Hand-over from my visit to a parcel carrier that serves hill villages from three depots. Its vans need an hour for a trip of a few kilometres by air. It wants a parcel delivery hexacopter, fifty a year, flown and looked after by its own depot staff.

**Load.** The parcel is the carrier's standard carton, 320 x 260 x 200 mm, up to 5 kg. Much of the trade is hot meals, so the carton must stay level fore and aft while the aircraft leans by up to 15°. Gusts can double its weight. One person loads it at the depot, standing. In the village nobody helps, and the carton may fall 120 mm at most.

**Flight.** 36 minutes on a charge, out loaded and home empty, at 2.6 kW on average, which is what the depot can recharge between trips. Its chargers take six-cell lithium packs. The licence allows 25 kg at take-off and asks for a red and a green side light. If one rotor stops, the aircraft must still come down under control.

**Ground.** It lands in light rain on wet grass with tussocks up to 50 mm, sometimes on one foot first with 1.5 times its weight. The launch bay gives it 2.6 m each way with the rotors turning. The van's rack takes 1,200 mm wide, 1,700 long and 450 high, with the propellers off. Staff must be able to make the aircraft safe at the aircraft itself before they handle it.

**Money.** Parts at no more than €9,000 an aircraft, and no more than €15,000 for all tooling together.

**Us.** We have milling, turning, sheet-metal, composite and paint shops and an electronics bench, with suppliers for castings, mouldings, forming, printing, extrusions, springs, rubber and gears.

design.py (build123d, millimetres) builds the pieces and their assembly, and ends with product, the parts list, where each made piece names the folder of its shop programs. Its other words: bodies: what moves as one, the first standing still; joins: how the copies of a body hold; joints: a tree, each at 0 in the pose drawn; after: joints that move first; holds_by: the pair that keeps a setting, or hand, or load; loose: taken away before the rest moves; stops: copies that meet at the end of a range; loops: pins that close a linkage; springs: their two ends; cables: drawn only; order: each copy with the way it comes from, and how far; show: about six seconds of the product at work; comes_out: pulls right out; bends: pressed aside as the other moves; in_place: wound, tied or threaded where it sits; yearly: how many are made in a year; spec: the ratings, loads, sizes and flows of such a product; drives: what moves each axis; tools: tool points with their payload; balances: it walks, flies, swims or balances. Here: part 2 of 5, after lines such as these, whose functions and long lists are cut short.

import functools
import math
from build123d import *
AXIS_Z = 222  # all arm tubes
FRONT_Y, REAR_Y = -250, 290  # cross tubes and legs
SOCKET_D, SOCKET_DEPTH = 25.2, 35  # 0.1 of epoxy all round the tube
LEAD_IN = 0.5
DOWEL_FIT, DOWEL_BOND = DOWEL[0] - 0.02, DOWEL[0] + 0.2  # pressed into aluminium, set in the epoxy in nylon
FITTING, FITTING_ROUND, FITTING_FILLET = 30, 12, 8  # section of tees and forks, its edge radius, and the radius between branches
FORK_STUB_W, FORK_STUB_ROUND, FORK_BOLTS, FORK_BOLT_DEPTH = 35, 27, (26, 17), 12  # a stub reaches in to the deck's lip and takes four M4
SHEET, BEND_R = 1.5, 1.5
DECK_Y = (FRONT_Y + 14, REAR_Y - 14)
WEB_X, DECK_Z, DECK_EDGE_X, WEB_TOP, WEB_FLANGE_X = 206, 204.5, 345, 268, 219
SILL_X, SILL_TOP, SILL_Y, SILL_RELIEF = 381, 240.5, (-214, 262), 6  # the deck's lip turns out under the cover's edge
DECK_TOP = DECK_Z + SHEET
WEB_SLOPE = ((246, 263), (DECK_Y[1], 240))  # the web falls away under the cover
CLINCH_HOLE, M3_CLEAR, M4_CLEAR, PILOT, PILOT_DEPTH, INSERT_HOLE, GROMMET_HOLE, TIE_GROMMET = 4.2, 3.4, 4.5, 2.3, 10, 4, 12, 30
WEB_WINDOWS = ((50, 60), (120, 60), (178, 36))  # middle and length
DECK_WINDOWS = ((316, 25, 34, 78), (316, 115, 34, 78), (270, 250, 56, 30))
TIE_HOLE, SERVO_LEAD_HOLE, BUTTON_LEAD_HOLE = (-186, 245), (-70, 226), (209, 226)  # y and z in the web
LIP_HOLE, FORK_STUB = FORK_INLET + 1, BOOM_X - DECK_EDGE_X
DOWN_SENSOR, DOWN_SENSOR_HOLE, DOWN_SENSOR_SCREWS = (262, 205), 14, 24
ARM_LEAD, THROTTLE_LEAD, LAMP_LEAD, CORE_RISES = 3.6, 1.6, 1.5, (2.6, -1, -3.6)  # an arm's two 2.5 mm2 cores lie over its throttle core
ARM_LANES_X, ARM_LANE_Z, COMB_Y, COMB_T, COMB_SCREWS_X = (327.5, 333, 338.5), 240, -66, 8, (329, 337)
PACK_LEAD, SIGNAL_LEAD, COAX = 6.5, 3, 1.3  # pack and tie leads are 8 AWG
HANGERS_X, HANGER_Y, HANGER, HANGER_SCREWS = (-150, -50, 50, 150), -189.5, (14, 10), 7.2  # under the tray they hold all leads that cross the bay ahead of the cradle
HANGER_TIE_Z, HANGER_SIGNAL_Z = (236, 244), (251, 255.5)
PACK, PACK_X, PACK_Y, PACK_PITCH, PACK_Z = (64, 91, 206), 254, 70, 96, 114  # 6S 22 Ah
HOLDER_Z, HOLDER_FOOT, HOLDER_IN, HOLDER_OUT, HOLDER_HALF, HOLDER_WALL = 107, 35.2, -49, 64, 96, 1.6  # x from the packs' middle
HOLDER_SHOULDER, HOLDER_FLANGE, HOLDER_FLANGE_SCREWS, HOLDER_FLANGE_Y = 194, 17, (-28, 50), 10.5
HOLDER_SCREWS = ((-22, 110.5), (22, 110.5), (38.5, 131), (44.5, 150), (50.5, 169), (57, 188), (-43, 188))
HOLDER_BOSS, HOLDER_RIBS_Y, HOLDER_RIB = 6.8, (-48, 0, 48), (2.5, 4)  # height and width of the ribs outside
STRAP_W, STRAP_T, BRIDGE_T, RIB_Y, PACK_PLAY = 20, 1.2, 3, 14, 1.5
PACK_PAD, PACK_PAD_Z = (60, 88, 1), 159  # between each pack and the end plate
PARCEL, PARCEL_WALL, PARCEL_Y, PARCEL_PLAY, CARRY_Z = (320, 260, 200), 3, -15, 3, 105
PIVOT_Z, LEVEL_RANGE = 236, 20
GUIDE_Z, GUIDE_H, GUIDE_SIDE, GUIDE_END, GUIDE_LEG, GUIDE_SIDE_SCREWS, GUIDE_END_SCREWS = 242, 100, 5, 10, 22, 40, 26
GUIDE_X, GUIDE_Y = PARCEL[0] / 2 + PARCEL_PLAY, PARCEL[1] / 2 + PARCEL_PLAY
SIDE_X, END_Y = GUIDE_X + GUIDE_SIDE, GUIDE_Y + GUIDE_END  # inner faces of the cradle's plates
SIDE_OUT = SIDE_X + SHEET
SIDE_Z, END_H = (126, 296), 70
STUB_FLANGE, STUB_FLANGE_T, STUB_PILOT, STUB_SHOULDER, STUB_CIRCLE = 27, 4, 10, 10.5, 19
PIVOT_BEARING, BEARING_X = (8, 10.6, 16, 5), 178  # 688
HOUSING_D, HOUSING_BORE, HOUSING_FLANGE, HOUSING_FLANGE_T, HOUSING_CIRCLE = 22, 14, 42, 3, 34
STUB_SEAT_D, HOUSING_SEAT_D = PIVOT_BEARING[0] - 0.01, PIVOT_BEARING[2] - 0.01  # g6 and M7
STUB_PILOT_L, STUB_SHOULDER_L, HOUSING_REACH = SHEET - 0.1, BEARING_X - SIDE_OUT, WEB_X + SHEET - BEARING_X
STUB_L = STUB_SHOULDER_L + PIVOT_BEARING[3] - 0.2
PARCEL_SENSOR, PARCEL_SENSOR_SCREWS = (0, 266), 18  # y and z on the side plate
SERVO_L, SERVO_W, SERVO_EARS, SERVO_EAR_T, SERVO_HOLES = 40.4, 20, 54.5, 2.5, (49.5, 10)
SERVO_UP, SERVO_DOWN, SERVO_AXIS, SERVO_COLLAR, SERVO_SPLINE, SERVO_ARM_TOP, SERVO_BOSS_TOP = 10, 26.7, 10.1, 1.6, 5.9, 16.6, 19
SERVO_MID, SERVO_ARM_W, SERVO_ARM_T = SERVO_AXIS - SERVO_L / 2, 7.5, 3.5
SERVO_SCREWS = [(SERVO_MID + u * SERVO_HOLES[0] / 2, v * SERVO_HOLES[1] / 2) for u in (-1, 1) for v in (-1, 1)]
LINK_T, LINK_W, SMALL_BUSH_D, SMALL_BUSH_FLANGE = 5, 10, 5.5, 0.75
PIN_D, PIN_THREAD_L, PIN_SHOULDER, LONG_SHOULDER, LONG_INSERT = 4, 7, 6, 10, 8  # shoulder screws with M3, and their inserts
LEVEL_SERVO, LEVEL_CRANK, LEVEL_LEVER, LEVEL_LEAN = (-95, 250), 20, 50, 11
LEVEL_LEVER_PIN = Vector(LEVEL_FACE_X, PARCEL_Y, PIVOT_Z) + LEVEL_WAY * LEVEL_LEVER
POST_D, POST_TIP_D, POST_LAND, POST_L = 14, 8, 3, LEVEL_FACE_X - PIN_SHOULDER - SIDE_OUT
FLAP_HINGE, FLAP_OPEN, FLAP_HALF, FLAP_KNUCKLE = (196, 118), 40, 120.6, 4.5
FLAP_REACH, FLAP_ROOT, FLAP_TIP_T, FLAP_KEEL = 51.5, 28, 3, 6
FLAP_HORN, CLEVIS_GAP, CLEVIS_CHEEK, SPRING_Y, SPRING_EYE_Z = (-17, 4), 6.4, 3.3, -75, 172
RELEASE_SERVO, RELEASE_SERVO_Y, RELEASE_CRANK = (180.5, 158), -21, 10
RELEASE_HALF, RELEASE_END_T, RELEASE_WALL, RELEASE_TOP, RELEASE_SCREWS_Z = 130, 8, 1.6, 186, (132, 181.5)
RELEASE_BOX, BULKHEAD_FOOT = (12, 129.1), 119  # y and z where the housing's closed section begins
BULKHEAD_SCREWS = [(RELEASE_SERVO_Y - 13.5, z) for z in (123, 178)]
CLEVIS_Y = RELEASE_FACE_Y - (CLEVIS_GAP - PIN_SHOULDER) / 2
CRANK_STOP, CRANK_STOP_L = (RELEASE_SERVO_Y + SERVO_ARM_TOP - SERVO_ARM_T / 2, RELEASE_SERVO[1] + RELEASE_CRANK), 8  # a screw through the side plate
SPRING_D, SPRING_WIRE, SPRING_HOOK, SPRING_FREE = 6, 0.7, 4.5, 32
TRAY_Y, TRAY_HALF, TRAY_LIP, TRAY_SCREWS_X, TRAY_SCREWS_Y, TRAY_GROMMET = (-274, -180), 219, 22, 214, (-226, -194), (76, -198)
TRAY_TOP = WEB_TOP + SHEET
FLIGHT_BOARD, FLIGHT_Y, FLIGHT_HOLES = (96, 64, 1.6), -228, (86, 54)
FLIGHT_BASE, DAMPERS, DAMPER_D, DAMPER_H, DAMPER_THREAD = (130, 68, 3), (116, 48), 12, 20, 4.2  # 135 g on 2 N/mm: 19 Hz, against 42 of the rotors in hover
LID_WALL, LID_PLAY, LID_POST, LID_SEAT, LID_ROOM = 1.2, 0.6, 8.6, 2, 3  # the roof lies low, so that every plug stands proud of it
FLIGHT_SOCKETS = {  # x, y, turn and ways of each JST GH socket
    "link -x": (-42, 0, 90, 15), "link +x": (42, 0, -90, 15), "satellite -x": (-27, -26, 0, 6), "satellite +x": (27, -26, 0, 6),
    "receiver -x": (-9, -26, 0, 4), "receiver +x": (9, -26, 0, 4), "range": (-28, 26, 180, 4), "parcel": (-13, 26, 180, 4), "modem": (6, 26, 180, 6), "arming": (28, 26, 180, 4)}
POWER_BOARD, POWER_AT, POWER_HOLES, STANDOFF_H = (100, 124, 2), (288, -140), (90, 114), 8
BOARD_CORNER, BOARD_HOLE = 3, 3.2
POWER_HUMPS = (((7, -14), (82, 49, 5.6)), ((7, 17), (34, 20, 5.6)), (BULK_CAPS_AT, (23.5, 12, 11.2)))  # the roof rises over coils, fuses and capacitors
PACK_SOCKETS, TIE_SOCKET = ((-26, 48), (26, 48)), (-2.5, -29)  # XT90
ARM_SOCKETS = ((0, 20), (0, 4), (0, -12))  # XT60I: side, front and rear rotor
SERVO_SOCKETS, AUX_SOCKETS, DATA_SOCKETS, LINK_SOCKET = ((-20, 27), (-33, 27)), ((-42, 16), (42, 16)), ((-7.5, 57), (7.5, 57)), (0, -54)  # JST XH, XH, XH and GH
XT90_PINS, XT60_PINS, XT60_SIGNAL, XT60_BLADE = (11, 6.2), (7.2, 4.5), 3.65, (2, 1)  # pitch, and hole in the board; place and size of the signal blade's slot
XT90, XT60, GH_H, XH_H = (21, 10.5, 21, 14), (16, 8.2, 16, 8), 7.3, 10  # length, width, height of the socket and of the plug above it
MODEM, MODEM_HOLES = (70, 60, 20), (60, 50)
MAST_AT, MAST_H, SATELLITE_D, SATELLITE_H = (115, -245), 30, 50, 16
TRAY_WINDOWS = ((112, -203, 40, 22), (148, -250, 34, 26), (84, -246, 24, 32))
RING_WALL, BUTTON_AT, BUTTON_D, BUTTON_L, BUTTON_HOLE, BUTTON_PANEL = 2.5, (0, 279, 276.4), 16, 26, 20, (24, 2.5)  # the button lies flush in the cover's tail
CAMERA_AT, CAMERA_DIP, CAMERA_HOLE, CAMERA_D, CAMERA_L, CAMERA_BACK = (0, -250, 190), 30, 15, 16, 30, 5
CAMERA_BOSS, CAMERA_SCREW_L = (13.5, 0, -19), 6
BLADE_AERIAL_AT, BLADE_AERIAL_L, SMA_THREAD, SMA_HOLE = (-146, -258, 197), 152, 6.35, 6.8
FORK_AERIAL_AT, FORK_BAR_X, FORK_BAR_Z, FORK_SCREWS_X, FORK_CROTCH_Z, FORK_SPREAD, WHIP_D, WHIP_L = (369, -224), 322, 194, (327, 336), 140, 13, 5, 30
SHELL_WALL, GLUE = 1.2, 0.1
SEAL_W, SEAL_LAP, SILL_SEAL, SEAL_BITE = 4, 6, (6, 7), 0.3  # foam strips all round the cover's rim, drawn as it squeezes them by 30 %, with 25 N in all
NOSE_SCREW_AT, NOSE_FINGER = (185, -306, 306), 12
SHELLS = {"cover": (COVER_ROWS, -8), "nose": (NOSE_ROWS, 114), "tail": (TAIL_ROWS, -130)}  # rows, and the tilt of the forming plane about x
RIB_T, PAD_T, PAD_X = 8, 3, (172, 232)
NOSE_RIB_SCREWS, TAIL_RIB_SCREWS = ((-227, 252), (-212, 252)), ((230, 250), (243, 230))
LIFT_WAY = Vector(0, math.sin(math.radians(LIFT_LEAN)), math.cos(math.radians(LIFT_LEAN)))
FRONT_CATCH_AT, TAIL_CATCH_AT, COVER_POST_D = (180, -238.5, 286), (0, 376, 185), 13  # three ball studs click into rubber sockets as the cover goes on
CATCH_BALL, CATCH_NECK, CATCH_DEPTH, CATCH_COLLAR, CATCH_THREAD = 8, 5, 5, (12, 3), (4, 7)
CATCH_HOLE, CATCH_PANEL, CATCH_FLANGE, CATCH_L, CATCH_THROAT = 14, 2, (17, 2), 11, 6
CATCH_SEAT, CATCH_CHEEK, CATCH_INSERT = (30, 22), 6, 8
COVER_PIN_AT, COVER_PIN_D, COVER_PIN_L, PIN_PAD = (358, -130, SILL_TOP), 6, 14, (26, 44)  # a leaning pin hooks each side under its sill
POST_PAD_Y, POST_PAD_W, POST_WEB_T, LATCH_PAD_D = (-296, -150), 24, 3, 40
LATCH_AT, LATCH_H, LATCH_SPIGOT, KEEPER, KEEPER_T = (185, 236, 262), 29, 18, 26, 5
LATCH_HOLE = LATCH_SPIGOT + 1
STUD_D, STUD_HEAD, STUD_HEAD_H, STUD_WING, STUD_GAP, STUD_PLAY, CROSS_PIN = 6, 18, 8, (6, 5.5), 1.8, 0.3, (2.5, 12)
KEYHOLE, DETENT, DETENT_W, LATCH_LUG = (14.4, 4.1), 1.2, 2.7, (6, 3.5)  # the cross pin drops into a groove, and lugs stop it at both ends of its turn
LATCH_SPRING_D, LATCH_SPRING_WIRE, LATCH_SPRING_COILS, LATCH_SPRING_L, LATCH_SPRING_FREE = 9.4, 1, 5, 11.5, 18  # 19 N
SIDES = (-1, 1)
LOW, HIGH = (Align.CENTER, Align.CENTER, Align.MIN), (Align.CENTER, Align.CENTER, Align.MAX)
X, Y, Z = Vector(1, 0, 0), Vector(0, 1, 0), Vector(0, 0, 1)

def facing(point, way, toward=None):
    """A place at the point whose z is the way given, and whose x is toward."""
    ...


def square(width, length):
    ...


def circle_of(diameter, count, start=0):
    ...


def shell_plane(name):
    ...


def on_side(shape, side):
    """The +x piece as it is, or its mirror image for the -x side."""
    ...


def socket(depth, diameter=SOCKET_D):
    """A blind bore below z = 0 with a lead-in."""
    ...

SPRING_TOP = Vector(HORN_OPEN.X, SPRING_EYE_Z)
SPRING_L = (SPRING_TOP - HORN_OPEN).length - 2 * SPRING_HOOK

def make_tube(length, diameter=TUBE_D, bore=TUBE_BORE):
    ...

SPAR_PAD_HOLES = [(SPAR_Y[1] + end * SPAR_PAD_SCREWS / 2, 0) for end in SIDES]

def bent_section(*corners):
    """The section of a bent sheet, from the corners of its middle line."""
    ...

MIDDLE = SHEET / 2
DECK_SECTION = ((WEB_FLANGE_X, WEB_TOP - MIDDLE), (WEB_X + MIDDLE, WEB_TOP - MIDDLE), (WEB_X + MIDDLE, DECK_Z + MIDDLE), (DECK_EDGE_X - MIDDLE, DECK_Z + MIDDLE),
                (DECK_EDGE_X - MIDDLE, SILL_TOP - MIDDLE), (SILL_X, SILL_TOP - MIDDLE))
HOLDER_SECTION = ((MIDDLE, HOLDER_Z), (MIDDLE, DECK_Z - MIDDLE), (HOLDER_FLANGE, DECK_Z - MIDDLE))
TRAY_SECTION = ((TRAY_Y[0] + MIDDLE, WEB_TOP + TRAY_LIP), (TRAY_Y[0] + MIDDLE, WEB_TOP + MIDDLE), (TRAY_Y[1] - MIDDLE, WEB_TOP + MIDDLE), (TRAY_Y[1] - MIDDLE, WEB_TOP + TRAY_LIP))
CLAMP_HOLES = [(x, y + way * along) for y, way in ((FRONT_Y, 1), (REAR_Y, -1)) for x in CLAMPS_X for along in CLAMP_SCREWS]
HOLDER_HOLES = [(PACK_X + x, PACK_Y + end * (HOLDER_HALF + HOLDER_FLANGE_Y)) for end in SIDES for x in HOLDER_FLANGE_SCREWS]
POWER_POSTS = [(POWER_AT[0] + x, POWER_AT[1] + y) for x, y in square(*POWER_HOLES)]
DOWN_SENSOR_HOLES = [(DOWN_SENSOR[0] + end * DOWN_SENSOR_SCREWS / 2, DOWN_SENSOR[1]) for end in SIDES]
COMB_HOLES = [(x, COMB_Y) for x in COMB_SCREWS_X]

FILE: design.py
HOUSING_SCREWS = circle_of(HOUSING_CIRCLE, 3, -90)  # two above the spar and one beside it, where a driver reaches them
HOUSING_HOLES = [(PARCEL_Y + y, PIVOT_Z + z) for y, z in HOUSING_SCREWS]
SPAR_WEB_HOLES = [(y, AXIS_Z + z) for y, z in SPAR_PAD_HOLES]
LEVEL_SERVO_HOLES = [(LEVEL_SERVO[0] + y, LEVEL_SERVO[1] + z) for y, z in SERVO_SCREWS]


def make_deck(side):
    with BuildPart() as deck:
        with BuildSketch(Plane.XZ.offset(-DECK_Y[0])):
            add(bent_section(*DECK_SECTION))
        extrude(amount=DECK_Y[1] - DECK_Y[0], dir=Y)
        with BuildSketch(Plane.YZ.offset(WEB_X)):
            Polygon(*WEB_SLOPE, (DECK_Y[1], WEB_TOP), (WEB_SLOPE[0][0], WEB_TOP), align=None)
        extrude(amount=WEB_FLANGE_X - WEB_X, mode=Mode.SUBTRACT)
        with BuildSketch(Plane.YZ.offset(DECK_EDGE_X - SHEET)):  # the sill ends short of the tees
            for y, inner_end in zip(SILL_Y, (Align.MAX, Align.MIN)):
                with Locations((y, SILL_TOP - SILL_RELIEF)):
                    Rectangle(FITTING, SILL_RELIEF, align=(inner_end, Align.MIN))
            with Locations((0, AXIS_Z)):
                Circle(LIP_HOLE / 2)
                with Locations(*square(*FORK_BOLTS)):
                    Circle(M4_CLEAR / 2)
        extrude(amount=SILL_X - DECK_EDGE_X + SHEET, mode=Mode.SUBTRACT)
        with BuildSketch(Plane.XY.offset(DECK_Z)):
            with Locations((PACK_X, PACK_Y)):
                RectangleRounded(PACK[0] + 5, 2 * (HOLDER_HALF - PACK_PAD[2]), 3)
            for x, y, width, length in DECK_WINDOWS:
                with Locations((x, y)):
                    RectangleRounded(width, length, 8)
            for spots, diameter in ((CLAMP_HOLES, M4_CLEAR), (HOLDER_HOLES + POWER_POSTS, CLINCH_HOLE), ([DOWN_SENSOR], DOWN_SENSOR_HOLE),
                                    (DOWN_SENSOR_HOLES + COMB_HOLES + [(x, FORK_AERIAL_AT[1]) for x in FORK_SCREWS_X], M3_CLEAR)):
                with Locations(*spots):
                    Circle(diameter / 2)
        extrude(amount=SHEET, mode=Mode.SUBTRACT)
        with BuildSketch(Plane.YZ.offset(WEB_X)):
            for y, length in WEB_WINDOWS:
                with Locations((y, PIVOT_Z)):
                    RectangleRounded(length, 36, 12)
            for spots, diameter in (([(PARCEL_Y, PIVOT_Z)], HOUSING_D + 0.3), (HOUSING_HOLES, CLINCH_HOLE), (NOSE_RIB_SCREWS + TAIL_RIB_SCREWS, M3_CLEAR), (SPAR_WEB_HOLES, M4_CLEAR),
                                    ([TIE_HOLE], TIE_GROMMET), ([SERVO_LEAD_HOLE, BUTTON_LEAD_HOLE] if side > 0 else [SERVO_LEAD_HOLE], GROMMET_HOLE)):
                with Locations(*spots):
                    Circle(diameter / 2)
            if side > 0:
                with Locations((LEVEL_SERVO[0] + SERVO_MID, LEVEL_SERVO[1])):
                    RectangleRounded(SERVO_L + 0.6, SERVO_W + 0.6, 1)
                with Locations(*LEVEL_SERVO_HOLES):
                    Circle(CLINCH_HOLE / 2)
        extrude(amount=SHEET, mode=Mode.SUBTRACT)
        with Locations(*[(TRAY_SCREWS_X, y, WEB_TOP) for y in TRAY_SCREWS_Y]):
            Hole(CLINCH_HOLE / 2, SHEET)
        with BuildSketch(Plane.XY.offset(SILL_TOP)):
            with Locations((COVER_PIN_AT[0], COVER_PIN_AT[1] - MIDDLE * LIFT_WAY.Y / LIFT_WAY.Z)):
                SlotOverall(COVER_PIN_D + 2.6, COVER_PIN_D + 1.5, rotation=90)
        extrude(amount=-SHEET, mode=Mode.SUBTRACT)
    return on_side(deck.part, side)


def make_lead_comb():
    """For the +x deck: each slot grips the cores of one arm behind two barbs."""
    inner, outer = ARM_LANES_X[0] - ARM_LEAD, ARM_LANES_X[-1] + ARM_LEAD
    floor, barbs = ARM_LANE_Z + CORE_RISES[2] - THROTTLE_LEAD / 2, ARM_LANE_Z + CORE_RISES[0] + ARM_LEAD / 2 + LAMP_LEAD
    with BuildPart() as comb:
        with BuildSketch(Plane.XZ):
            Polygon((inner, DECK_TOP), (outer - 0.5, DECK_TOP), (outer, DECK_TOP + BEND_R), (outer, barbs + 1.5), (inner, barbs + 1.5), align=None)
            with Locations(*[(x, floor) for x in ARM_LANES_X]):
                Rectangle(ARM_LEAD, barbs - floor, align=(Align.CENTER, Align.MIN), mode=Mode.SUBTRACT)
                Rectangle(ARM_LEAD - 0.8, barbs, align=(Align.CENTER, Align.MIN), mode=Mode.SUBTRACT)
        extrude(amount=COMB_T / 2, both=True)
        with Locations(*[facing((x, 0, DECK_TOP), -Z) for x in COMB_SCREWS_X]):
            Hole(PILOT / 2, PILOT_DEPTH)
    return comb.part


def holder_outline(top, wall=0):
    """The trapezoid of a pack holder, wall inside its outer faces."""
    with BuildSketch() as outline:
        Polygon((wall - HOLDER_FOOT, HOLDER_Z + wall), (HOLDER_FOOT - wall, HOLDER_Z + wall), (HOLDER_OUT - wall, HOLDER_SHOULDER), (HOLDER_OUT - wall, top),
                (HOLDER_IN + wall, top), (HOLDER_IN + wall, HOLDER_SHOULDER), align=None)
    return outline.sketch


def make_holder_trough():
    top, bays = DECK_Z - 0.5, [end * PACK_PITCH / 2 for end in SIDES]
    with BuildPart() as trough:
        extrude(Plane.XZ * holder_outline(top), amount=HOLDER_HALF, both=True)
        with BuildSketch(*[Plane.XZ.offset(y) for y in HOLDER_RIBS_Y]):
            Polygon((HOLDER_FOOT - 1, HOLDER_Z), (HOLDER_FOOT + HOLDER_RIB[0], HOLDER_Z), (HOLDER_OUT + HOLDER_RIB[0], HOLDER_SHOULDER), (HOLDER_OUT - 1, HOLDER_SHOULDER), align=None)
        extrude(amount=HOLDER_RIB[1] / 2, both=True)
        extrude(Plane.XZ * holder_outline(top + 1, HOLDER_WALL), amount=HOLDER_HALF, both=True, mode=Mode.SUBTRACT)
        with BuildSketch(*[Plane.XZ.offset(y + end * RIB_Y) for y in bays for end in SIDES]):  # ribs that guide the packs
            add(holder_outline(top, HOLDER_WALL / 2))
            half = PACK[0] / 2 + PACK_PLAY
            Polygon((-half, PACK_Z), (half, PACK_Z), (half, top - 6), (half + 3, top), (-half - 3, top), (-half, top - 6), align=None, mode=Mode.SUBTRACT)
        extrude(amount=1, both=True)
        with Locations(*[(0, y, PACK_Z) for y in bays]):  # the straps pass under these bridges
            Box(PACK[0], 2 * RIB_Y, BRIDGE_T, align=HIGH)
        with Locations((0, 0, HOLDER_Z + 1)):  # the divider
            Box(PACK[0], PACK_PITCH - PACK[1] - 2 * PACK_PLAY, 40, align=LOW)
        chamfer(trough.edges(Select.LAST).filter_by(Axis.X).group_by(Axis.Z)[-1], 0.7)
        with BuildSketch(Plane.XZ.offset(HOLDER_HALF - PILOT_DEPTH), Plane.XZ.offset(-HOLDER_HALF)):  # each screw boss is webbed to its wall
            for x, z in HOLDER_SCREWS:
                with Locations(Location((x, z), -90 if z < PACK_Z else 90 - math.copysign(90, x))):
                    Circle(HOLDER_BOSS / 2)
                    Rectangle(HOLDER_BOSS, HOLDER_BOSS, align=(Align.MIN, Align.CENTER))
            add(holder_outline(top, HOLDER_WALL / 2), mode=Mode.INTERSECT)
        extrude(amount=PILOT_DEPTH)
        with Locations(*[facing((x, end * HOLDER_HALF, z), Y * end) for end in SIDES for x, z in HOLDER_SCREWS]):
            Hole(PILOT / 2, PILOT_DEPTH)
    return trough.part


def make_holder_end(hand):
    """The end plate at +y; its flange points away from the packs."""
    with BuildPart() as plate:
        with BuildSketch(Plane.YZ):
            add(bent_section(*HOLDER_SECTION))
        extrude(amount=HOLDER_OUT + 1, both=True)
        extrude(Plane.XZ * holder_outline(DECK_Z + 1), amount=HOLDER_FLANGE + 1, both=True, mode=Mode.INTERSECT)
        with Locations(*[facing((x, SHEET, z), Y) for x, z in HOLDER_SCREWS], *[(x, HOLDER_FLANGE_Y, DECK_Z) for x in HOLDER_FLANGE_SCREWS]):
            Hole(M3_CLEAR / 2, SHEET)
    return on_side(plate.part, hand)


def make_pack_pad():
    with BuildPart() as pad:
        with BuildSketch():
            RectangleRounded(PACK_PAD[0], PACK_PAD[1], 2)
        extrude(amount=PACK_PAD[2])
    return pad.part


DAMPER_HOLES = [(x, FLIGHT_Y + y) for x, y in square(*DAMPERS)]
MODEM_SCREWS = [(x, FLIGHT_Y + y) for x, y in square(*MODEM_HOLES)]
HANGER_HOLES = [(x + end * HANGER_SCREWS / 2, HANGER_Y) for x in HANGERS_X for end in SIDES]
CATCH_SCREWS = [(end * (CATCH_SEAT[0] - CATCH_CHEEK) / 2, 0) for end in SIDES]
CATCH_HOLES = [(FRONT_CATCH_AT[0] + x, FRONT_CATCH_AT[1] + y) for x, y in CATCH_SCREWS]


def make_tray():
    with BuildPart() as tray:
        with BuildSketch(Plane.YZ):
            add(bent_section(*TRAY_SECTION))
        extrude(amount=TRAY_HALF, both=True)
        with BuildSketch(Plane.XY.offset(WEB_TOP)):
            for x, y, width, length in TRAY_WINDOWS:
                with Locations((x, y)):
                    RectangleRounded(width, length, 6)
            for spots, diameter in (([(TRAY_SCREWS_X, y) for y in TRAY_SCREWS_Y] + DAMPER_HOLES[2:] + MODEM_SCREWS[2:] + HANGER_HOLES[4:] + CATCH_HOLES, M3_CLEAR),
                                    ([MAST_AT], M4_CLEAR), ([TRAY_GROMMET], GROMMET_HOLE)):
                with Locations(*spots):
                    Circle(diameter / 2)
            mirror(about=Plane.YZ)
        extrude(amount=SHEET, mode=Mode.SUBTRACT)
    return tray.part


def make_lead_hanger():
    """The leads snap in from the front, so that its closed back stands between them and the cradle."""
    with BuildPart() as hanger:
        with BuildSketch(Plane.YZ):
            with Locations((0, WEB_TOP)):
                Rectangle(HANGER[1], WEB_TOP - HANGER_TIE_Z[0] + HANGER[1] / 2, align=(Align.CENTER, Align.MAX))
            for heights, lead in ((HANGER_TIE_Z, PACK_LEAD), (HANGER_SIGNAL_Z, SIGNAL_LEAD)):
                with Locations(*[(0, z) for z in heights]):
                    Circle(lead / 2, mode=Mode.SUBTRACT)
                    Rectangle(HANGER[1], 0.8 * lead, align=(Align.MAX, Align.CENTER), mode=Mode.SUBTRACT)
        extrude(amount=HANGER[0] / 2, both=True)
        with Locations(*[(end * HANGER_SCREWS / 2, 0, WEB_TOP) for end in SIDES]):
            Hole(PILOT / 2, PILOT_DEPTH - 1)
    return hanger.part


def make_board(size, holes):
    with BuildPart() as board:
        with BuildSketch():
            RectangleRounded(size[0], size[1], BOARD_CORNER)
            with Locations(*square(*holes)):
                Circle(BOARD_HOLE / 2, mode=Mode.SUBTRACT)
        extrude(amount=size[2])
    return board.part


def make_power_board():
    with BuildPart() as board:
        add(make_board(POWER_BOARD, POWER_HOLES))
        for spots, (pitch, hole) in (((*PACK_SOCKETS, TIE_SOCKET), XT90_PINS), (ARM_SOCKETS, XT60_PINS)):
            with Locations(*spots), GridLocations(pitch, 0, 2, 1):
                Hole(hole / 2)
        with BuildSketch(), Locations(*[(x, y + XT60_SIGNAL) for x, y in ARM_SOCKETS]):
            SlotOverall(*XT60_BLADE)
        extrude(amount=POWER_BOARD[2], mode=Mode.SUBTRACT)
    return board.part


def make_flight_board():
    return make_board(FLIGHT_BOARD, FLIGHT_HOLES)


def make_flight_base():
    """The floor of the flight board's case, and the ballast that tunes its mounts."""
    with BuildPart() as base:
        with BuildSketch():
            RectangleRounded(FLIGHT_BASE[0], FLIGHT_BASE[1], 6)
            for spots, diameter in ((FLIGHT_HOLES, CLINCH_HOLE), (DAMPERS, M3_CLEAR)):
                with Locations(*square(*spots)):
                    Circle(diameter / 2, mode=Mode.SUBTRACT)
        extrude(amount=FLIGHT_BASE[2])
    return base.part


def jst_size(ways, pitch):
    return (ways - 1) * pitch + 4.6, 4.2 if pitch < 2 else 5.8


def make_lid(board, holes, floor_t, sockets, humps=()):
    """It covers a board down to the sheet that carries it; z = 0 lies on the board. Each socket and each hump is a place and a size."""
    skirt, top = board[2] + STANDOFF_H - floor_t - 0.3, LID_ROOM + LID_WALL
    rooms = [((0, 0), (board[0] + 2 * LID_PLAY, board[1] + 2 * LID_PLAY, LID_ROOM), BOARD_CORNER + LID_PLAY), *[(spot, size, 1) for spot, size in humps]]
    with BuildPart() as lid:
        for wall, mode in ((LID_WALL, Mode.ADD), (0, Mode.SUBTRACT)):
            for spot, (width, length, height), corner in rooms:
                with BuildSketch(Plane.XY.offset(-skirt)), Locations(spot):
                    RectangleRounded(width + 2 * wall, length + 2 * wall, corner + wall)
                extrude(amount=skirt + height + wall, mode=mode)
        with Locations(*[(x, y, top) for x, y in square(*holes)]):
            Cylinder(LID_POST / 2, top, align=HIGH)
            CounterBoreHole(M3_CLEAR / 2, LID_POST / 2 - 1.1, top - LID_SEAT, top)
        with BuildSketch(Plane.XY.offset(LID_ROOM)):
            for place, size in sockets:
                with Locations(place):
                    RectangleRounded(size[0] + 2, size[1] + 2.4, 1)
        extrude(amount=XH_H, mode=Mode.SUBTRACT)
    return lid.part


def make_flight_lid():
    return make_lid(FLIGHT_BOARD, FLIGHT_HOLES, FLIGHT_BASE[2], [(Location((x, y), turn), jst_size(ways, 1.25)) for x, y, turn, ways in FLIGHT_SOCKETS.values()])


def make_power_lid():
    kinds = (((*PACK_SOCKETS, TIE_SOCKET), XT90), (ARM_SOCKETS, XT60), (SERVO_SOCKETS, jst_size(3, 2.5)), (AUX_SOCKETS, jst_size(2, 2.5)), (DATA_SOCKETS, jst_size(4, 2.5)), ([LINK_SOCKET], jst_size(15, 1.25)))
    return make_lid(POWER_BOARD, POWER_HOLES, SHEET, [(Pos(spot), size) for spots, size in kinds for spot in spots], POWER_HUMPS)


# ---------------------------------------------------------------- cradle and release

RELEASE_HOLES = [(end * (RELEASE_HALF - RELEASE_END_T / 2), z) for end in SIDES for z in RELEASE_SCREWS_Z] + BULKHEAD_SCREWS
GUIDE_HOLES = [(end * (GUIDE_Y + GUIDE_END / 2), GUIDE_Z + up * GUIDE_SIDE_SCREWS) for end in SIDES for up in SIDES]
STUB_HOLES = [(y, PIVOT_Z + z) for y, z in circle_of(STUB_CIRCLE, 3, 90)]
PARCEL_SENSOR_HOLES = [(PARCEL_SENSOR[0] + end * PARCEL_SENSOR_SCREWS / 2, PARCEL_SENSOR[1]) for end in SIDES]
POST_HOLE = (LEVEL_LEVER_PIN.Y - PARCEL_Y, LEVEL_LEVER_PIN.Z)


def make_cradle_side():
    """Drawn flat: x runs along the aircraft, y is the height."""
    with BuildPart() as plate:
        with BuildSketch() as outline:
            Polygon((0, SIDE_Z[0]), (RELEASE_HALF, SIDE_Z[0]), (RELEASE_HALF, RELEASE_TOP - 6), (END_Y, RELEASE_TOP + 7), (END_Y, SIDE_Z[1]), (0, SIDE_Z[1]), align=None)
            mirror(about=Plane.YZ)
            ear, foot = BULKHEAD_SCREWS[0][0], BULKHEAD_FOOT - 1.5
            Polygon((ear - 16, SIDE_Z[0]), (ear - 7, foot), (ear + 7, foot), (ear + 16, SIDE_Z[0]), align=None)  # for the bulkhead's lower screw
            fillet(outline.vertices(), 3)
            with Locations((-74, 242), (74, 242)):
                RectangleRounded(96, 78, 12, mode=Mode.SUBTRACT)
            with Locations((-80, 156), (80, 156)):
                RectangleRounded(68, 34, 12, mode=Mode.SUBTRACT)
            for spots, diameter in ((RELEASE_HOLES + GUIDE_HOLES + STUB_HOLES + PARCEL_SENSOR_HOLES + [POST_HOLE], M3_CLEAR), ([(0, PIVOT_Z)], STUB_PILOT + 0.2),
                                    ([PARCEL_SENSOR], 8), ([CRANK_STOP], CLINCH_HOLE)):
                with Locations(*spots):
                    Circle(diameter / 2, mode=Mode.SUBTRACT)
        extrude(amount=SHEET)
    return plate.part


def make_cradle_end():
    with BuildPart() as plate:
        with BuildSketch():
            RectangleRounded(2 * SIDE_X, END_H, 3)
            with GridLocations(102, 0, 3, 1):
                RectangleRounded(88, END_H - 26, 14, mode=Mode.SUBTRACT)
            with Locations(*square(2 * GUIDE_X, 2 * GUIDE_END_SCREWS)):
                Circle(M3_CLEAR / 2, mode=Mode.SUBTRACT)
        extrude(amount=SHEET)
    return plate.part


def make_corner_guide():
    """About the corner of the parcel's room. It has a lead-in at both ends, so that it serves every corner."""
    with BuildPart() as guide:
        with BuildSketch():
            Polygon((0, 0), (0, -GUIDE_LEG), (GUIDE_SIDE, -GUIDE_LEG), (GUIDE_SIDE, GUIDE_END), (-7, GUIDE_END), (-11, 4), (-GUIDE_LEG, 4), (-GUIDE_LEG, 0), align=None)
        extrude(amount=GUIDE_H / 2, both=True)
        for end in SIDES:
            with BuildSketch(Plane.XY.offset(end * (GUIDE_H / 2 - 6)), Plane.XY.offset(end * GUIDE_H / 2), mode=Mode.PRIVATE) as mouth:
                Rectangle(2 * GUIDE_LEG, 2 * GUIDE_LEG, align=Align.MAX)
            low, high = mouth.sketch.faces()
            loft([low, Pos(2.5, 2.5) * high], mode=Mode.SUBTRACT)
        with Locations(*[facing((GUIDE_SIDE, GUIDE_END / 2, end * GUIDE_SIDE_SCREWS), X) for end in SIDES], *[facing((0, GUIDE_END, end * GUIDE_END_SCREWS), Y) for end in SIDES]):
            Hole(PILOT / 2, PILOT_DEPTH - 1)
    return guide.part


def make_stub_shaft():
    with BuildPart() as stub:
        Cylinder(STUB_PILOT / 2, STUB_PILOT_L, align=HIGH)
        Cylinder(STUB_FLANGE / 2, STUB_FLANGE_T, align=LOW)
        Cylinder(STUB_SHOULDER / 2, STUB_SHOULDER_L, align=LOW)
        Cylinder(STUB_SEAT_D / 2, STUB_L, align=LOW)
        chamfer(stub.edges().sort_by(Axis.Z)[-1], LEAD_IN)
        Hole(2)  # M4
        with Locations(*circle_of(STUB_CIRCLE, 3, 90)):
            Hole(1.5)  # M3
    return stub.part


def make_bearing_housing():
    """z = 0 lies on the outer face of the deck's web."""
    with BuildPart() as housing:
        Cylinder(HOUSING_D / 2, HOUSING_REACH, align=HIGH)
        chamfer(housing.edges().sort_by(Axis.Z)[0], LEAD_IN)
        Cylinder(HOUSING_FLANGE / 2, HOUSING_FLANGE_T, align=LOW)
        Hole(HOUSING_BORE / 2)
        with Locations(facing(-Z * HOUSING_REACH, -Z)):
            add(socket(PIVOT_BEARING[3], HOUSING_SEAT_D), mode=Mode.SUBTRACT)
        with Locations(*HOUSING_SCREWS):
            Hole(M3_CLEAR / 2)
    return housing.part


def make_lever_post():
    with BuildPart() as post:
        with BuildSketch(Plane.XZ):
            Polygon((1.5, 0), (POST_D / 2, 0), (POST_D / 2, POST_LAND), (POST_TIP_D / 2, POST_L - POST_LAND), (POST_TIP_D / 2, POST_L), (1.5, POST_L), align=None)  # M3 right through
        revolve(axis=Axis.Z)
    return post.part


def make_link(length):
    with BuildPart() as link:
        with BuildSketch():
            with Locations((length / 2, 0)):
                SlotCenterToCenter(length, LINK_W)
            with Locations((0, 0), (length, 0)):
                Circle(SMALL_BUSH_D / 2, mode=Mode.SUBTRACT)  # H7
        extrude(amount=LINK_T)
    return link.part


def release_outline(wall=0):
    """Section of the release housing, wall inside its top and its outer face."""
    x, z = FLAP_HINGE
    bottom = z + FLAP_KNUCKLE + 2 - wall
    with BuildSketch() as outline:
        Polygon((SIDE_OUT - wall, bottom), (x + 5.5 - wall, bottom), (x + 2.5 - wall, RELEASE_TOP - 14), (x - 6 - wall / 2, RELEASE_TOP - wall), (SIDE_OUT - wall, RELEASE_TOP - wall), align=None)
    return outline.sketch

def make_release_housing():
    inner, servo = RELEASE_HALF - RELEASE_END_T, Plane(origin=(RELEASE_SERVO[0], RELEASE_SERVO_Y, RELEASE_SERVO[1]), z_dir=Y, x_dir=Z)
    with BuildPart() as housing:
        extrude(Plane.XZ * release_outline(), amount=RELEASE_HALF, both=True)
        extrude(Plane.XZ * release_outline(RELEASE_WALL), amount=inner, both=True, mode=Mode.SUBTRACT)
        with BuildSketch(Plane.XZ.offset(-inner)):  # beyond the linkage an inner wall and a floor close the section against twist
            with Locations((SIDE_OUT, RELEASE_BOX[1] - RELEASE_WALL)):
                Rectangle(RELEASE_TOP, RELEASE_TOP, align=Align.MIN)
            with Locations((SIDE_OUT + RELEASE_WALL, RELEASE_BOX[1])):
                Rectangle(RELEASE_TOP, RELEASE_TOP, align=Align.MIN, mode=Mode.SUBTRACT)
            add(release_outline(), mode=Mode.INTERSECT)
        extrude(amount=inner - RELEASE_BOX[0])
        with BuildSketch(Plane.XZ.offset(inner), Plane.XZ.offset(-RELEASE_HALF)):  # hinge lugs
            with Locations(FLAP_HINGE):
                Circle(5.5)
                Rectangle(11, 9, align=(Align.CENTER, Align.MIN))
                Circle(SMALL_BUSH_D / 2, mode=Mode.SUBTRACT)  # H7
        extrude(amount=RELEASE_END_T)
        with BuildSketch(Plane.XZ.offset(inner), Plane.XZ.offset(-RELEASE_HALF)):  # the driver reaches the servo and the link through the ends
            with Locations((RELEASE_SERVO[0] + 2.5, RELEASE_SERVO[1] - 1)):
                RectangleRounded(22, 40, 3)
            with Locations((SIDE_OUT, RELEASE_SCREWS_Z[0] - 4.5)):
                Rectangle(20, 10, align=(Align.MIN, Align.MAX))
        extrude(amount=RELEASE_END_T, mode=Mode.SUBTRACT)
        with BuildSketch(Plane.XZ.offset(-RELEASE_SERVO_Y)):  # servo bulkhead
            add(release_outline(RELEASE_WALL / 2))
            with Locations((SIDE_OUT, BULKHEAD_FOOT)):
                Rectangle(SERVO_W + 0.5, 8, align=Align.MIN)
            with Locations((SIDE_OUT, RELEASE_SERVO[1])):
                Rectangle(10, 100, align=(Align.MAX, Align.CENTER), mode=Mode.SUBTRACT)
            with Locations((SIDE_OUT, RELEASE_SERVO[1] + SERVO_MID)):
                Rectangle(SERVO_W + 1.4, SERVO_L + 0.8, align=(Align.MIN, Align.CENTER), mode=Mode.SUBTRACT)
        extrude(amount=RELEASE_END_T)
        for (y, z), height in zip(BULKHEAD_SCREWS, (8, 13)):  # its legs are screwed to the side plate
            with Locations((SIDE_OUT, y - 4.5, z)):
                Box(PILOT_DEPTH + 2, RELEASE_SERVO_Y - y, height, align=(Align.MIN, Align.MIN, Align.CENTER))
        with BuildSketch(Plane.XZ.offset(-SPRING_Y)):  # eye for the spring
            with Locations(SPRING_TOP):
                Circle(SPRING_HOOK)
                Rectangle(2 * SPRING_HOOK, RELEASE_TOP - SPRING_EYE_Z - 1, align=(Align.CENTER, Align.MIN))
                Circle(1.5, mode=Mode.SUBTRACT)
        extrude(amount=1.5, both=True)
        with Locations(*[servo.location * Location(spot) for spot in SERVO_SCREWS]):
            Hole(PILOT / 2, RELEASE_END_T)
        with Locations(*[facing((SIDE_OUT, y, z), -X) for y, z in RELEASE_HOLES]):
            Hole(PILOT / 2, PILOT_DEPTH)
        with Locations((RELEASE_SERVO[0], RELEASE_SERVO_Y + 4 - SERVO_DOWN, RELEASE_TOP)):
            Hole(5, 2 * RELEASE_WALL)  # for the servo's plug
    return housing.part


def make_flap():
    """Drawn shut, about its hinge."""
    seat = CARRY_Z - FLAP_HINGE[1]
    with BuildPart() as flap:
        with BuildSketch(Plane.XZ):
            with BuildLine():
                Polyline((-FLAP_KNUCKLE, 0), (-8, seat + 3.5), (-FLAP_ROOT, seat), (-FLAP_REACH, seat), (0.5 - FLAP_REACH, seat - FLAP_TIP_T), (2 - FLAP_ROOT, seat - FLAP_KEEL), (2, seat), (FLAP_KNUCKLE, 0))
                CenterArc((0, 0), FLAP_KNUCKLE, 0, 180)
            make_face()
        extrude(amount=FLAP_HALF, both=True)
        clevis = ((CLEVIS_Y, LONG_INSERT, 5, INSERT_HOLE), (CLEVIS_Y + CLEVIS_GAP + CLEVIS_CHEEK, CLEVIS_CHEEK, 5, PIN_D + 0.2))
        for face, thick, radius, hole in (*clevis, (SPRING_Y + 1.5, 3, SPRING_HOOK, 3)):  # a clevis for the link and a horn for the spring
            with BuildSketch(Plane.XZ.offset(-face)):
                with Locations(FLAP_HORN):
                    Circle(radius)
                    Rectangle(2 * radius, FLAP_HORN[1] - seat, align=(Align.CENTER, Align.MAX))
                    Circle(hole / 2, mode=Mode.SUBTRACT)
            extrude(amount=thick)
        with Locations(*[facing(Y * end * FLAP_HALF, Y * end) for end in SIDES]):
            Hole(INSERT_HOLE / 2, LONG_INSERT + 1)
    return flap.part


def make_flap_spring():
    return make_tube(SPRING_L, SPRING_D, SPRING_D - 2 * SPRING_WIRE)


# ---------------------------------------------------------------- shell

def faired(knots, values, spots):
    """Values at the spots, on a smooth curve through the knots that never overshoots them."""
    steps = [b - a for a, b in zip(knots, knots[1:])]
    rates = [(b - a) / h for a, b, h in zip(values, values[1:], steps)]
    slopes = [rates[0], *(2 * p * q / (p + q) if p * q > 0 else 0 for p, q in zip(rates, rates[1:])), rates[-1]]
    out = []
    for s in spots:
        k = max(i for i in range(len(steps)) if knots[i] <= s or i == 0)
        t, h = (s - knots[k]) / steps[k], steps[k]
        out.append((1 + 2 * t) * (1 - t) ** 2 * values[k] + t * (1 - t) ** 2 * h * slopes[k] + t * t * (3 - 2 * t) * values[k + 1] + t * t * (t - 1) * h * slopes[k + 1])
    return out


SKIN_STATIONS, SKIN_POINTS = 65, 37
SKIN_SPOTS = [t - math.sin(2 * math.pi * t) / 8 for t in (j / (SKIN_POINTS - 1) for j in range(SKIN_POINTS))]  # closer toward the rims


@functools.cache
def skin_net(name, depth=0):
    """A shell's sections at even steps across x, depth under its outer face, in the coordinates of its forming plane."""
    if depth:
        net, near = skin_net(name), lambda items, k: (items[max(k - 1, 0)], items[min(k + 1, len(items) - 1)])
        normal = lambda i, j: (near(net, i)[1][j] - near(net, i)[0][j]).cross(near(net[i], j)[1] - near(net[i], j)[0]).normalized()
        return [[p - Z * depth / abs(normal(i, j).Z) for j, p in enumerate(row)] for i, row in enumerate(net)]
    rows, plane = SHELLS[name][0], shell_plane(name)
    knots = sorted({side * x for x in rows for side in SIDES})
    xs = [knots[0] + (knots[-1] - knots[0]) * i / (SKIN_STATIONS - 1) for i in range(SKIN_STATIONS)]
    lines = [[faired(knots, [rows[abs(x)][j][k] for x in knots], xs) for k in (0, 1)] for j in range(len(rows[0]))]
    curves = [Edge.make_spline([plane.to_local_coords(Vector(x, y[i], z[i])) for y, z in lines]) for i, x in enumerate(xs)]
    return [[curve.position_at(s) for s in SKIN_SPOTS] for curve in curves]


def between(outer, inner):
    """The sections that two nets enclose."""
    return [Face(Wire([Edge.make_spline(a, parameters=SKIN_SPOTS), Edge.make_line(a[-1], b[-1]), Edge.make_spline(b, parameters=SKIN_SPOTS), Edge.make_line(b[0], a[0])])) for a, b in zip(outer, inner)]


def run_on(net, count=3):
    """The net with more sections straight on at both ends, so that the loft is fair up to the trim lines."""
    more = lambda last, before: [[p + (p - q) * k for p, q in zip(last, before)] for k in range(1, count + 1)]
    return more(net[0], net[1])[::-1] + net + more(net[-1], net[-2])


@functools.cache
def skin(name):
    half = max(SHELLS[name][0])
    with BuildPart() as shell:
        loft(between(run_on(skin_net(name)), run_on(skin_net(name, SHELL_WALL))))
        split(bisect_by=Plane.YZ.offset(half), keep=Keep.BOTTOM)
        split(bisect_by=Plane.YZ.offset(-half))
    return shell.part


@functools.cache
def under_skin(name):
    """The room inside a shell, less the glue line, in the aircraft's coordinates."""
    net = skin_net(name, SHELL_WALL + GLUE)
    with BuildPart() as room:
        loft(between(net, [[p - Z * 250 for p in row] for row in net]))
    return shell_plane(name).location * room.part


def glued_bracket(name, pad, body):
    """A pad that follows the inside of a shell, and the body that grows from it."""
    room, sunk = under_skin(name), lambda depth: Pos(shell_plane(name).z_dir * -depth)
    with BuildPart() as bracket:
        add(pad)
        add(sunk(PAD_T) * room, mode=Mode.SUBTRACT)
        add(body)
        add(room, mode=Mode.INTERSECT)
    return bracket.part


CAMERA_WAY = Vector(0, -math.cos(math.radians(CAMERA_DIP)), -math.sin(math.radians(CAMERA_DIP)))
CAMERA_PLACE = facing(Vector(CAMERA_AT) - CAMERA_WAY * CAMERA_BACK, CAMERA_WAY, X)
CAMERA_BOSS_PLACE = CAMERA_PLACE * facing(CAMERA_BOSS, X)
LATCH_PLACES = [facing((side * LATCH_AT[0], *LATCH_AT[1:]), LIFT_WAY, X) for side in SIDES]
BUTTON_PLACE = facing(BUTTON_AT, LIFT_WAY, X)
CATCH_PLACES = [facing(spot, LIFT_WAY, X) for spot in (*[(side * FRONT_CATCH_AT[0], *FRONT_CATCH_AT[1:]) for side in SIDES], TAIL_CATCH_AT)]
POST_FOOT = Pos(0, 0, CATCH_FLANGE[1] + CATCH_COLLAR[1])  # from a catch's seat to the post above it


@functools.cache
def on_nose(near):
    """The place on the nose's outer face that lies over a point."""
    plane = shell_plane("nose")
    hits = skin("nose").find_intersection_points(Axis(plane.to_local_coords(Vector(near)) + Z * 30, -Z))
    point, normal = max(hits, key=lambda hit: hit[0].Z)
    return plane.location * facing(point, normal, normal.cross(Y if normal.cross(Y).X > 0 else -Y))


def aerial_seat():
    return on_nose(BLADE_AERIAL_AT)


def nose_screw_seats():
    return [on_nose((side * NOSE_SCREW_AT[0], *NOSE_SCREW_AT[1:])) for side in SIDES]


COVER_HOLES = [(place, LATCH_HOLE) for place in LATCH_PLACES] + [(BUTTON_PLACE, BUTTON_HOLE)]


def nose_holes():
    return [(CAMERA_PLACE, CAMERA_HOLE), (aerial_seat(), SMA_HOLE), *[(seat, M3_CLEAR) for seat in nose_screw_seats()]]


def make_cover():
    with BuildPart() as cover:
        add(skin("cover"))
        for place, diameter in COVER_HOLES:
            with Locations(shell_plane("cover").location.inverse() * place):
                Cylinder(diameter / 2, 3 * LATCH_H, mode=Mode.SUBTRACT)
    return cover.part


def make_nose():
    back = shell_plane("nose").location.inverse()
    with BuildPart() as nose:
        add(skin("nose"))
        for place, diameter in nose_holes():
            with Locations(back * place):
                Cylinder(diameter / 2, 30, mode=Mode.SUBTRACT)
    return nose.part


def make_tail():
    with BuildPart() as tail:
        add(skin("tail"))
    return tail.part


def make_seam_seal(name):
    """A foam strip on the inside of the nose's or the tail's upper edge; it stands up against the cover."""
    rows = lambda shell, depth: [[shell_plane(shell).from_local_coords(p) for p in row] for row in skin_net(shell, depth)]
    sections = []
    for wall, roof in zip(rows(name, SHELL_WALL), rows("cover", SHELL_WALL - SEAL_BITE)):
        foot = Edge.make_spline(wall).position_at(SEAL_LAP, PositionMode.LENGTH)
        up = (wall[0] - foot).normalized()
        inward = X.cross(up) * (-1 if name == "nose" else 1)
        near = roof[:len(roof) // 3] if name == "nose" else roof[:-len(roof) // 3:-1]

        def under_roof(start):
            a, b = next((a, b) for a, b in zip(near, near[1:]) if (b - start).dot(inward) > 0)
            return a + (b - a) * (start - a).dot(inward) / (b - a).dot(inward)

        back = foot + inward * SEAL_W
        sections.append(Face(Wire.make_polygon([foot, under_roof(foot), under_roof(back), back])))
    with BuildPart() as seal:
        loft(sections)
    return seal.part


def make_sill_seal(side):
    with BuildPart() as seal:
        with Locations((SILL_X, SILL_Y[0], SILL_TOP)):
            Box(SILL_SEAL[0], SILL_Y[1] - SILL_Y[0], SILL_SEAL[1], align=(Align.MAX, Align.MIN, Align.MIN))
        add(Pos(Z * (GLUE + SEAL_BITE)) * under_skin("cover"), mode=Mode.INTERSECT)
    return on_side(seal.part, side)


@functools.cache
def rib(name, outline, pad_corners, screws):
    """A plate against the inner face of the +x deck's web, with inserts for two screws."""
    (y0, z0), (y1, z1) = pad_corners
    with BuildPart() as pad:
        with Locations((PAD_X[0], y0, z0)):
            Box(PAD_X[1] - PAD_X[0], y1 - y0, z1 - z0, align=Align.MIN)
    with BuildPart() as plate:
        with BuildSketch(Plane.YZ.offset(WEB_X)):
            Polygon(*outline, align=None)
            with Locations(*screws):
                Circle(INSERT_HOLE / 2, mode=Mode.SUBTRACT)
        extrude(amount=RIB_T, dir=-X)
    return glued_bracket(name, pad.part, plate.part)


@functools.cache
def nose_rib():
    """A finger runs up from its pad to a screw under the seam."""
    seat, (x, y, z) = nose_screw_seats()[1], NOSE_SCREW_AT
    with BuildPart() as finger:
        with Locations((x, y, z)):
            Box(NOSE_FINGER, 60, z - NOSE_RIB_SCREWS[0][1], align=HIGH)
    with BuildPart() as boss:
        with Locations(seat):
            Cylinder(HOLDER_BOSS / 2, PILOT_DEPTH + 1, align=HIGH)
    with BuildPart() as whole:
        add(rib("nose", ((-330, 242), (-204, 242), (-204, 262), (-330, 262)), ((-330, 224), (-279, 266)), NOSE_RIB_SCREWS))
        add(glued_bracket("nose", finger.part, boss.part))
        with Locations(seat):
            Hole(PILOT / 2, PILOT_DEPTH + 2)
    return whole.part


def make_nose_rib(side):
    return on_side(nose_rib(), side)


def make_tail_rib(side):
    back, front = [tuple(LATCH_PLACES[1] * Pos(0, end * KEEPER / 2, -1))[0] for end in (1, -1)]
    outline = ((222, 150), (300, 150), (300, 196), (262, 200), (back.Y + 8, back.Z - 18), (back.Y, back.Z), (front.Y, front.Z), (222, 250))
    with BuildPart() as keeper:
        add(rib("tail", outline[:4] + ((262, 222), (236, 222), (236, 200)), ((250, 150), (305, 200)), ()))
        with BuildSketch(Plane.YZ.offset(WEB_X)):
            Polygon((236, 205), (262, 205), *outline[4:], (222, 228), align=None)
            with Locations(*TAIL_RIB_SCREWS):
                Circle(INSERT_HOLE / 2, mode=Mode.SUBTRACT)
        extrude(amount=RIB_T, dir=-X)
        with BuildSketch(Plane(LATCH_PLACES[1])):
            with Locations((-KEEPER / 2, 0)):
                Rectangle(WEB_X - LATCH_AT[0] + KEEPER / 2, KEEPER, align=(Align.MIN, Align.CENTER))
        extrude(amount=-KEEPER_T)
    with BuildPart() as catch:
        add(on_side(keeper.part, side))
        under = LATCH_PLACES[side > 0] * Pos(-Z * KEEPER_T)
        with BuildSketch(Plane(under)):
            with PolarLocations(0, 2), Locations((-KEYHOLE[1] / 2, DETENT_W / 2)):
                Rectangle(LATCH_LUG[0], LATCH_LUG[0], align=(Align.MAX, Align.MIN))
        extrude(amount=-LATCH_LUG[1])
        extrude(Plane(under) * keyhole(), amount=KEEPER_T + 1, both=True, mode=Mode.SUBTRACT)
        with BuildSketch(Plane(under * facing((0, 0, DETENT - DETENT_W), X, Z))):
            SlotOverall(2 * DETENT_W, DETENT_W)
        extrude(amount=KEYHOLE[0] / 2, both=True, mode=Mode.SUBTRACT)
    return catch.part


def keyhole():
    """The way for a latch stud that is turned open."""
    with BuildSketch() as hole:
        Circle(STUD_D / 2 + STUD_PLAY)
        SlotOverall(*KEYHOLE, rotation=90)
    return hole.sketch


@functools.cache
def cover_post():
    """It carries a ball stud; the web spreads the stud's pull along the thin cover."""
    place, (front, back) = CATCH_PLACES[1] * POST_FOOT, POST_PAD_Y
    x, y, z = place.position
    with BuildPart() as pad:
        with Locations((x, front, z + 20)):
            Box(POST_PAD_W, back - front, 80, align=(Align.CENTER, Align.MIN, Align.MIN))
    with BuildPart() as post:
        with Locations(place):
            Cylinder(COVER_POST_D / 2, 120, align=LOW)
        with BuildSketch(Plane.YZ.offset(x)):
            Polygon((y - 2, z + 4), (y + 20, z + 34), (back - 2, z + 64), (back - 2, z + 90), (front + 2, z + 90), (front + 2, z + 43), align=None)
            with Locations((y - 10, z + 36)):
                Circle(13, mode=Mode.SUBTRACT)
        extrude(amount=POST_WEB_T / 2, both=True)
        with Locations(place):
            Cylinder((CATCH_THREAD[0] + 1) / 2, CATCH_INSERT + 1, align=LOW, mode=Mode.SUBTRACT)
    return glued_bracket("cover", pad.part, post.part)


def make_cover_post(side):
    return on_side(cover_post(), side)


def make_tail_post():
    with BuildPart() as pad:
        with Locations(CATCH_PLACES[2] * POST_FOOT):
            Cylinder(LATCH_PAD_D / 2, LATCH_H, align=LOW)
    with BuildPart() as post:
        with Locations(CATCH_PLACES[2] * POST_FOOT):
            Cylinder(COVER_POST_D / 2, LATCH_H, align=LOW)
            Cylinder((CATCH_THREAD[0] + 1) / 2, CATCH_INSERT + 1, align=LOW, mode=Mode.SUBTRACT)
    return glued_bracket("cover", pad.part, post.part)


def catch_seat(place, length, depth):
    """A panel for a rubber socket on two cheeks; it runs on so far to the rear."""
    with BuildPart() as seat:
        with Locations(place * Pos(0, -CATCH_SEAT[1] / 2)):
            Box(CATCH_SEAT[0], length, CATCH_PANEL, align=(Align.CENTER, Align.MIN, Align.MAX))
            with Locations(*CATCH_SCREWS):
                Box(CATCH_CHEEK, length, depth, align=(Align.CENTER, Align.MIN, Align.MAX))
        with Locations(place):
            Hole(CATCH_HOLE / 2, CATCH_PANEL)
    return seat.part


def make_catch_keeper():
    """About its foot on the tray."""
    place = facing(Z * (FRONT_CATCH_AT[2] - TRAY_TOP), LIFT_WAY, X)
    with BuildPart() as keeper:
        add(catch_seat(place, CATCH_SEAT[1], CATCH_PANEL + 1))
        front, rear = [(place * Pos(0, end * CATCH_SEAT[1] / 2, -CATCH_PANEL)).position for end in SIDES]
        with BuildSketch(*[Plane.YZ.offset(x) for x, _ in CATCH_SCREWS]):
            Polygon((front.Y, 0), (rear.Y, 0), (rear.Y, rear.Z), (front.Y, front.Z), align=None)
        extrude(amount=CATCH_CHEEK / 2, both=True)
        with Locations(*[facing(spot, -Z) for spot in CATCH_SCREWS]):
            Hole(PILOT / 2, PILOT_DEPTH - 1)
    return keeper.part


def make_tail_keeper():
    with BuildPart() as pad:
        with Locations(CATCH_PLACES[2]):
            Box(LATCH_PAD_D, LATCH_PAD_D + CATCH_SEAT[1], CATCH_SEAT[1], align=(Align.CENTER, Align.MIN, Align.MAX))
    return glued_bracket("tail", pad.part, catch_seat(CATCH_PLACES[2], LATCH_PAD_D + CATCH_SEAT[1], CATCH_L))


@functools.cache
def cover_pin():
    """It stands on the sill, and its pin hooks under it."""
    place, (x, y, z) = facing(COVER_PIN_AT, LIFT_WAY, X), COVER_PIN_AT
    with BuildPart() as pad:
        with Locations((x - 2, y + 10, z)):
            Box(*PIN_PAD, LATCH_PAD_D, align=LOW)
    with BuildPart() as post:
        with Locations(place * Pos(0, 0, -6)):
            Cylinder(COVER_POST_D / 2, 50, align=LOW)
        split(bisect_by=Plane.XY.offset(SILL_TOP))
        with Locations(place * Pos(0, 0, 3)):
            Cylinder(COVER_PIN_D / 2, COVER_PIN_L + 1, align=HIGH)
        with Locations(place * Pos(0, 0, 2 - COVER_PIN_L)):
            Cone(COVER_PIN_D / 2 - 1.5, COVER_PIN_D / 2, 2, align=HIGH)
    return glued_bracket("cover", pad.part, post.part)


def make_cover_pin(side):
    return on_side(cover_pin(), side)


@functools.cache
def latch_block():
    place = LATCH_PLACES[1]
    with BuildPart() as pad:
        with Locations(place * Pos(0, 0, 10)):
            Cylinder(LATCH_PAD_D / 2, LATCH_H, align=LOW)
    with BuildPart() as barrel:
        with Locations(place):
            Cylinder(LATCH_SPIGOT / 2 + 2, LATCH_H + 10, align=LOW)
    with BuildPart() as block:
        add(glued_bracket("cover", pad.part, barrel.part))
        with Locations(place):
            Cylinder(LATCH_SPIGOT / 2, LATCH_H, align=LOW)
        with Locations(place * Pos(0, 0, LATCH_H)):
            CounterBoreHole(STUD_D / 2 + STUD_PLAY, LATCH_SPRING_D / 2 + STUD_PLAY, LATCH_SPRING_L - STUD_GAP, LATCH_H)
    return block.part


def make_latch_block(side):
    return on_side(latch_block(), side)


CROSS_PIN_Z, STUD_HEAD_Z = DETENT - KEEPER_T - CROSS_PIN[0] / 2, LATCH_H + STUD_GAP
LATCH_PUSH, LATCH_TURN = DETENT + 0.3, round(90 + math.degrees(math.asin((KEYHOLE[1] - CROSS_PIN[0]) / CROSS_PIN[1])), 1)
STUD_L, STUD_CHAMFER = STUD_HEAD_Z - CROSS_PIN_Z + 5, 1


def make_latch_stud():
    """z = 0 lies on the keeper. Shut, its wing points fore and aft."""
    with BuildPart() as stud:
        with Locations(Z * STUD_HEAD_Z):
            Cylinder(STUD_HEAD / 2, STUD_HEAD_H, align=LOW)
            Cylinder(STUD_D / 2, STUD_L, align=HIGH)
        ends = stud.edges().group_by(Axis.Z)
        chamfer(ends[0] + ends[-1], STUD_CHAMFER)
        with Locations(*[(end * (STUD_WING[0] + STUD_HEAD) / 2, 0, STUD_HEAD_Z + STUD_HEAD_H) for end in SIDES]):
            Box(STUD_HEAD, STUD_HEAD, STUD_WING[1], align=HIGH, mode=Mode.SUBTRACT)
        with Locations(facing(Z * CROSS_PIN_Z, X)):
            Hole(CROSS_PIN[0] / 2)
    return stud.part


def make_latch_spring():
    return make_tube(LATCH_SPRING_L, LATCH_SPRING_D, LATCH_SPRING_D - 2 * LATCH_SPRING_WIRE)


def make_camera_bracket():
    tube, wall = Vector(0, FRONT_Y, AXIS_Z), RING_WALL
    sleeve = CAMERA_PLACE * Pos(0, 0, -8)
    with BuildPart() as bracket:
        with BuildSketch(Plane.YZ):
            with Locations((tube.Y, tube.Z)):
                Circle(SOCKET_D / 2 + wall)
            with Locations(Location((tube.Y, tube.Z), CAMERA_DIP + 12)):
                Rectangle(12, 27, align=(Align.CENTER, Align.MAX))
        extrude(amount=8, both=True)
        with Locations(sleeve):
            Cylinder(CAMERA_D / 2 + wall, CAMERA_L - 8 + 2, align=HIGH)
            add(socket(CAMERA_L - 8, CAMERA_D + 0.3), mode=Mode.SUBTRACT)
            Hole(CAMERA_D / 2 - 2, CAMERA_L)
        with Locations(CAMERA_BOSS_PLACE):
            Cylinder(INSERT_HOLE, 5, align=HIGH)
            Hole(INSERT_HOLE / 2, CAMERA_SCREW_L)
        with Locations(facing(tube, X)):
            Hole(SOCKET_D / 2 + 0.05)
        with Locations(tube):
            Cylinder(DOWEL_BOND / 2, SOCKET_D / 2 + wall + 1, align=HIGH, mode=Mode.SUBTRACT)
    return bracket.part


def make_button_bracket():
    """A ring on the rear cross tube, and a strut up to a panel just under the cover."""
    tube, (width, thick) = Vector(0, REAR_Y, AXIS_Z), BUTTON_PANEL
    edge = [(BUTTON_PLACE * Pos(0, y, z)).position for y, z in ((width / 2 + 5, 0), (-width / 2, 0), (-width / 2, -thick), (width / 2, -thick))]
    with BuildPart() as bracket:
        with BuildSketch(Plane.YZ):
            Polygon(*[(point.Y, point.Z) for point in edge], (tube.Y - 3, tube.Z), (tube.Y + 3, tube.Z), align=None)
            with Locations((tube.Y, tube.Z)):
                Circle(SOCKET_D / 2 + RING_WALL)
                Circle(SOCKET_D / 2 + 0.05, mode=Mode.SUBTRACT)
        extrude(amount=width / 2, both=True)
        with Locations(BUTTON_PLACE):
            Hole(BUTTON_D / 2 + 0.2, thick)
        with Locations(tube):
            Cylinder(DOWEL_BOND / 2, SOCKET_D, align=HIGH, mode=Mode.SUBTRACT)
    return bracket.part


WHIP_PLACES = [facing((FORK_AERIAL_AT[0], 0, FORK_CROTCH_Z + 12), Vector(0, 0, -1).rotate(Axis.Y, side * FORK_SPREAD), Y) * Pos(0, 0, 19) for side in SIDES]


def make_aerial_holder():
    """For the +x side, about the plane of its stem."""
    x = FORK_AERIAL_AT[0]
    with BuildPart() as holder:
        with Locations((FORK_BAR_X, 0, FORK_BAR_Z)):
            Box(x + 5 - FORK_BAR_X, 10, DECK_Z - FORK_BAR_Z, align=(Align.MIN, Align.CENTER, Align.MIN))
        fillet(holder.edges().filter_by(Axis.Z), 3)
        with Locations((x, 0, FORK_CROTCH_Z)):
            Cone(3.2, 4.5, FORK_BAR_Z - FORK_CROTCH_Z + 1, align=LOW)
        with Locations((x, 0, FORK_CROTCH_Z + 6)):  # the bead above the crotch
            Torus(3.2, 1.8)
        with Locations(*[place * Pos(0, 0, 7) for place in WHIP_PLACES]):
            Cylinder(WHIP_D / 2 + 1.2, 20, align=HIGH)
        with Locations(*[place * Pos(0, 0, 7) for place in WHIP_PLACES]):
            Hole(WHIP_D / 2 + 0.1, 7)
            Hole(1.1, 22)
        with Locations((x, 0, DECK_Z)):
            Hole(1.7, DECK_Z - FORK_CROTCH_Z - 4)
        with Locations(*[(screw, 0, DECK_Z) for screw in FORK_SCREWS_X]):
            Hole(PILOT / 2, PILOT_DEPTH - 1)
    return holder.part
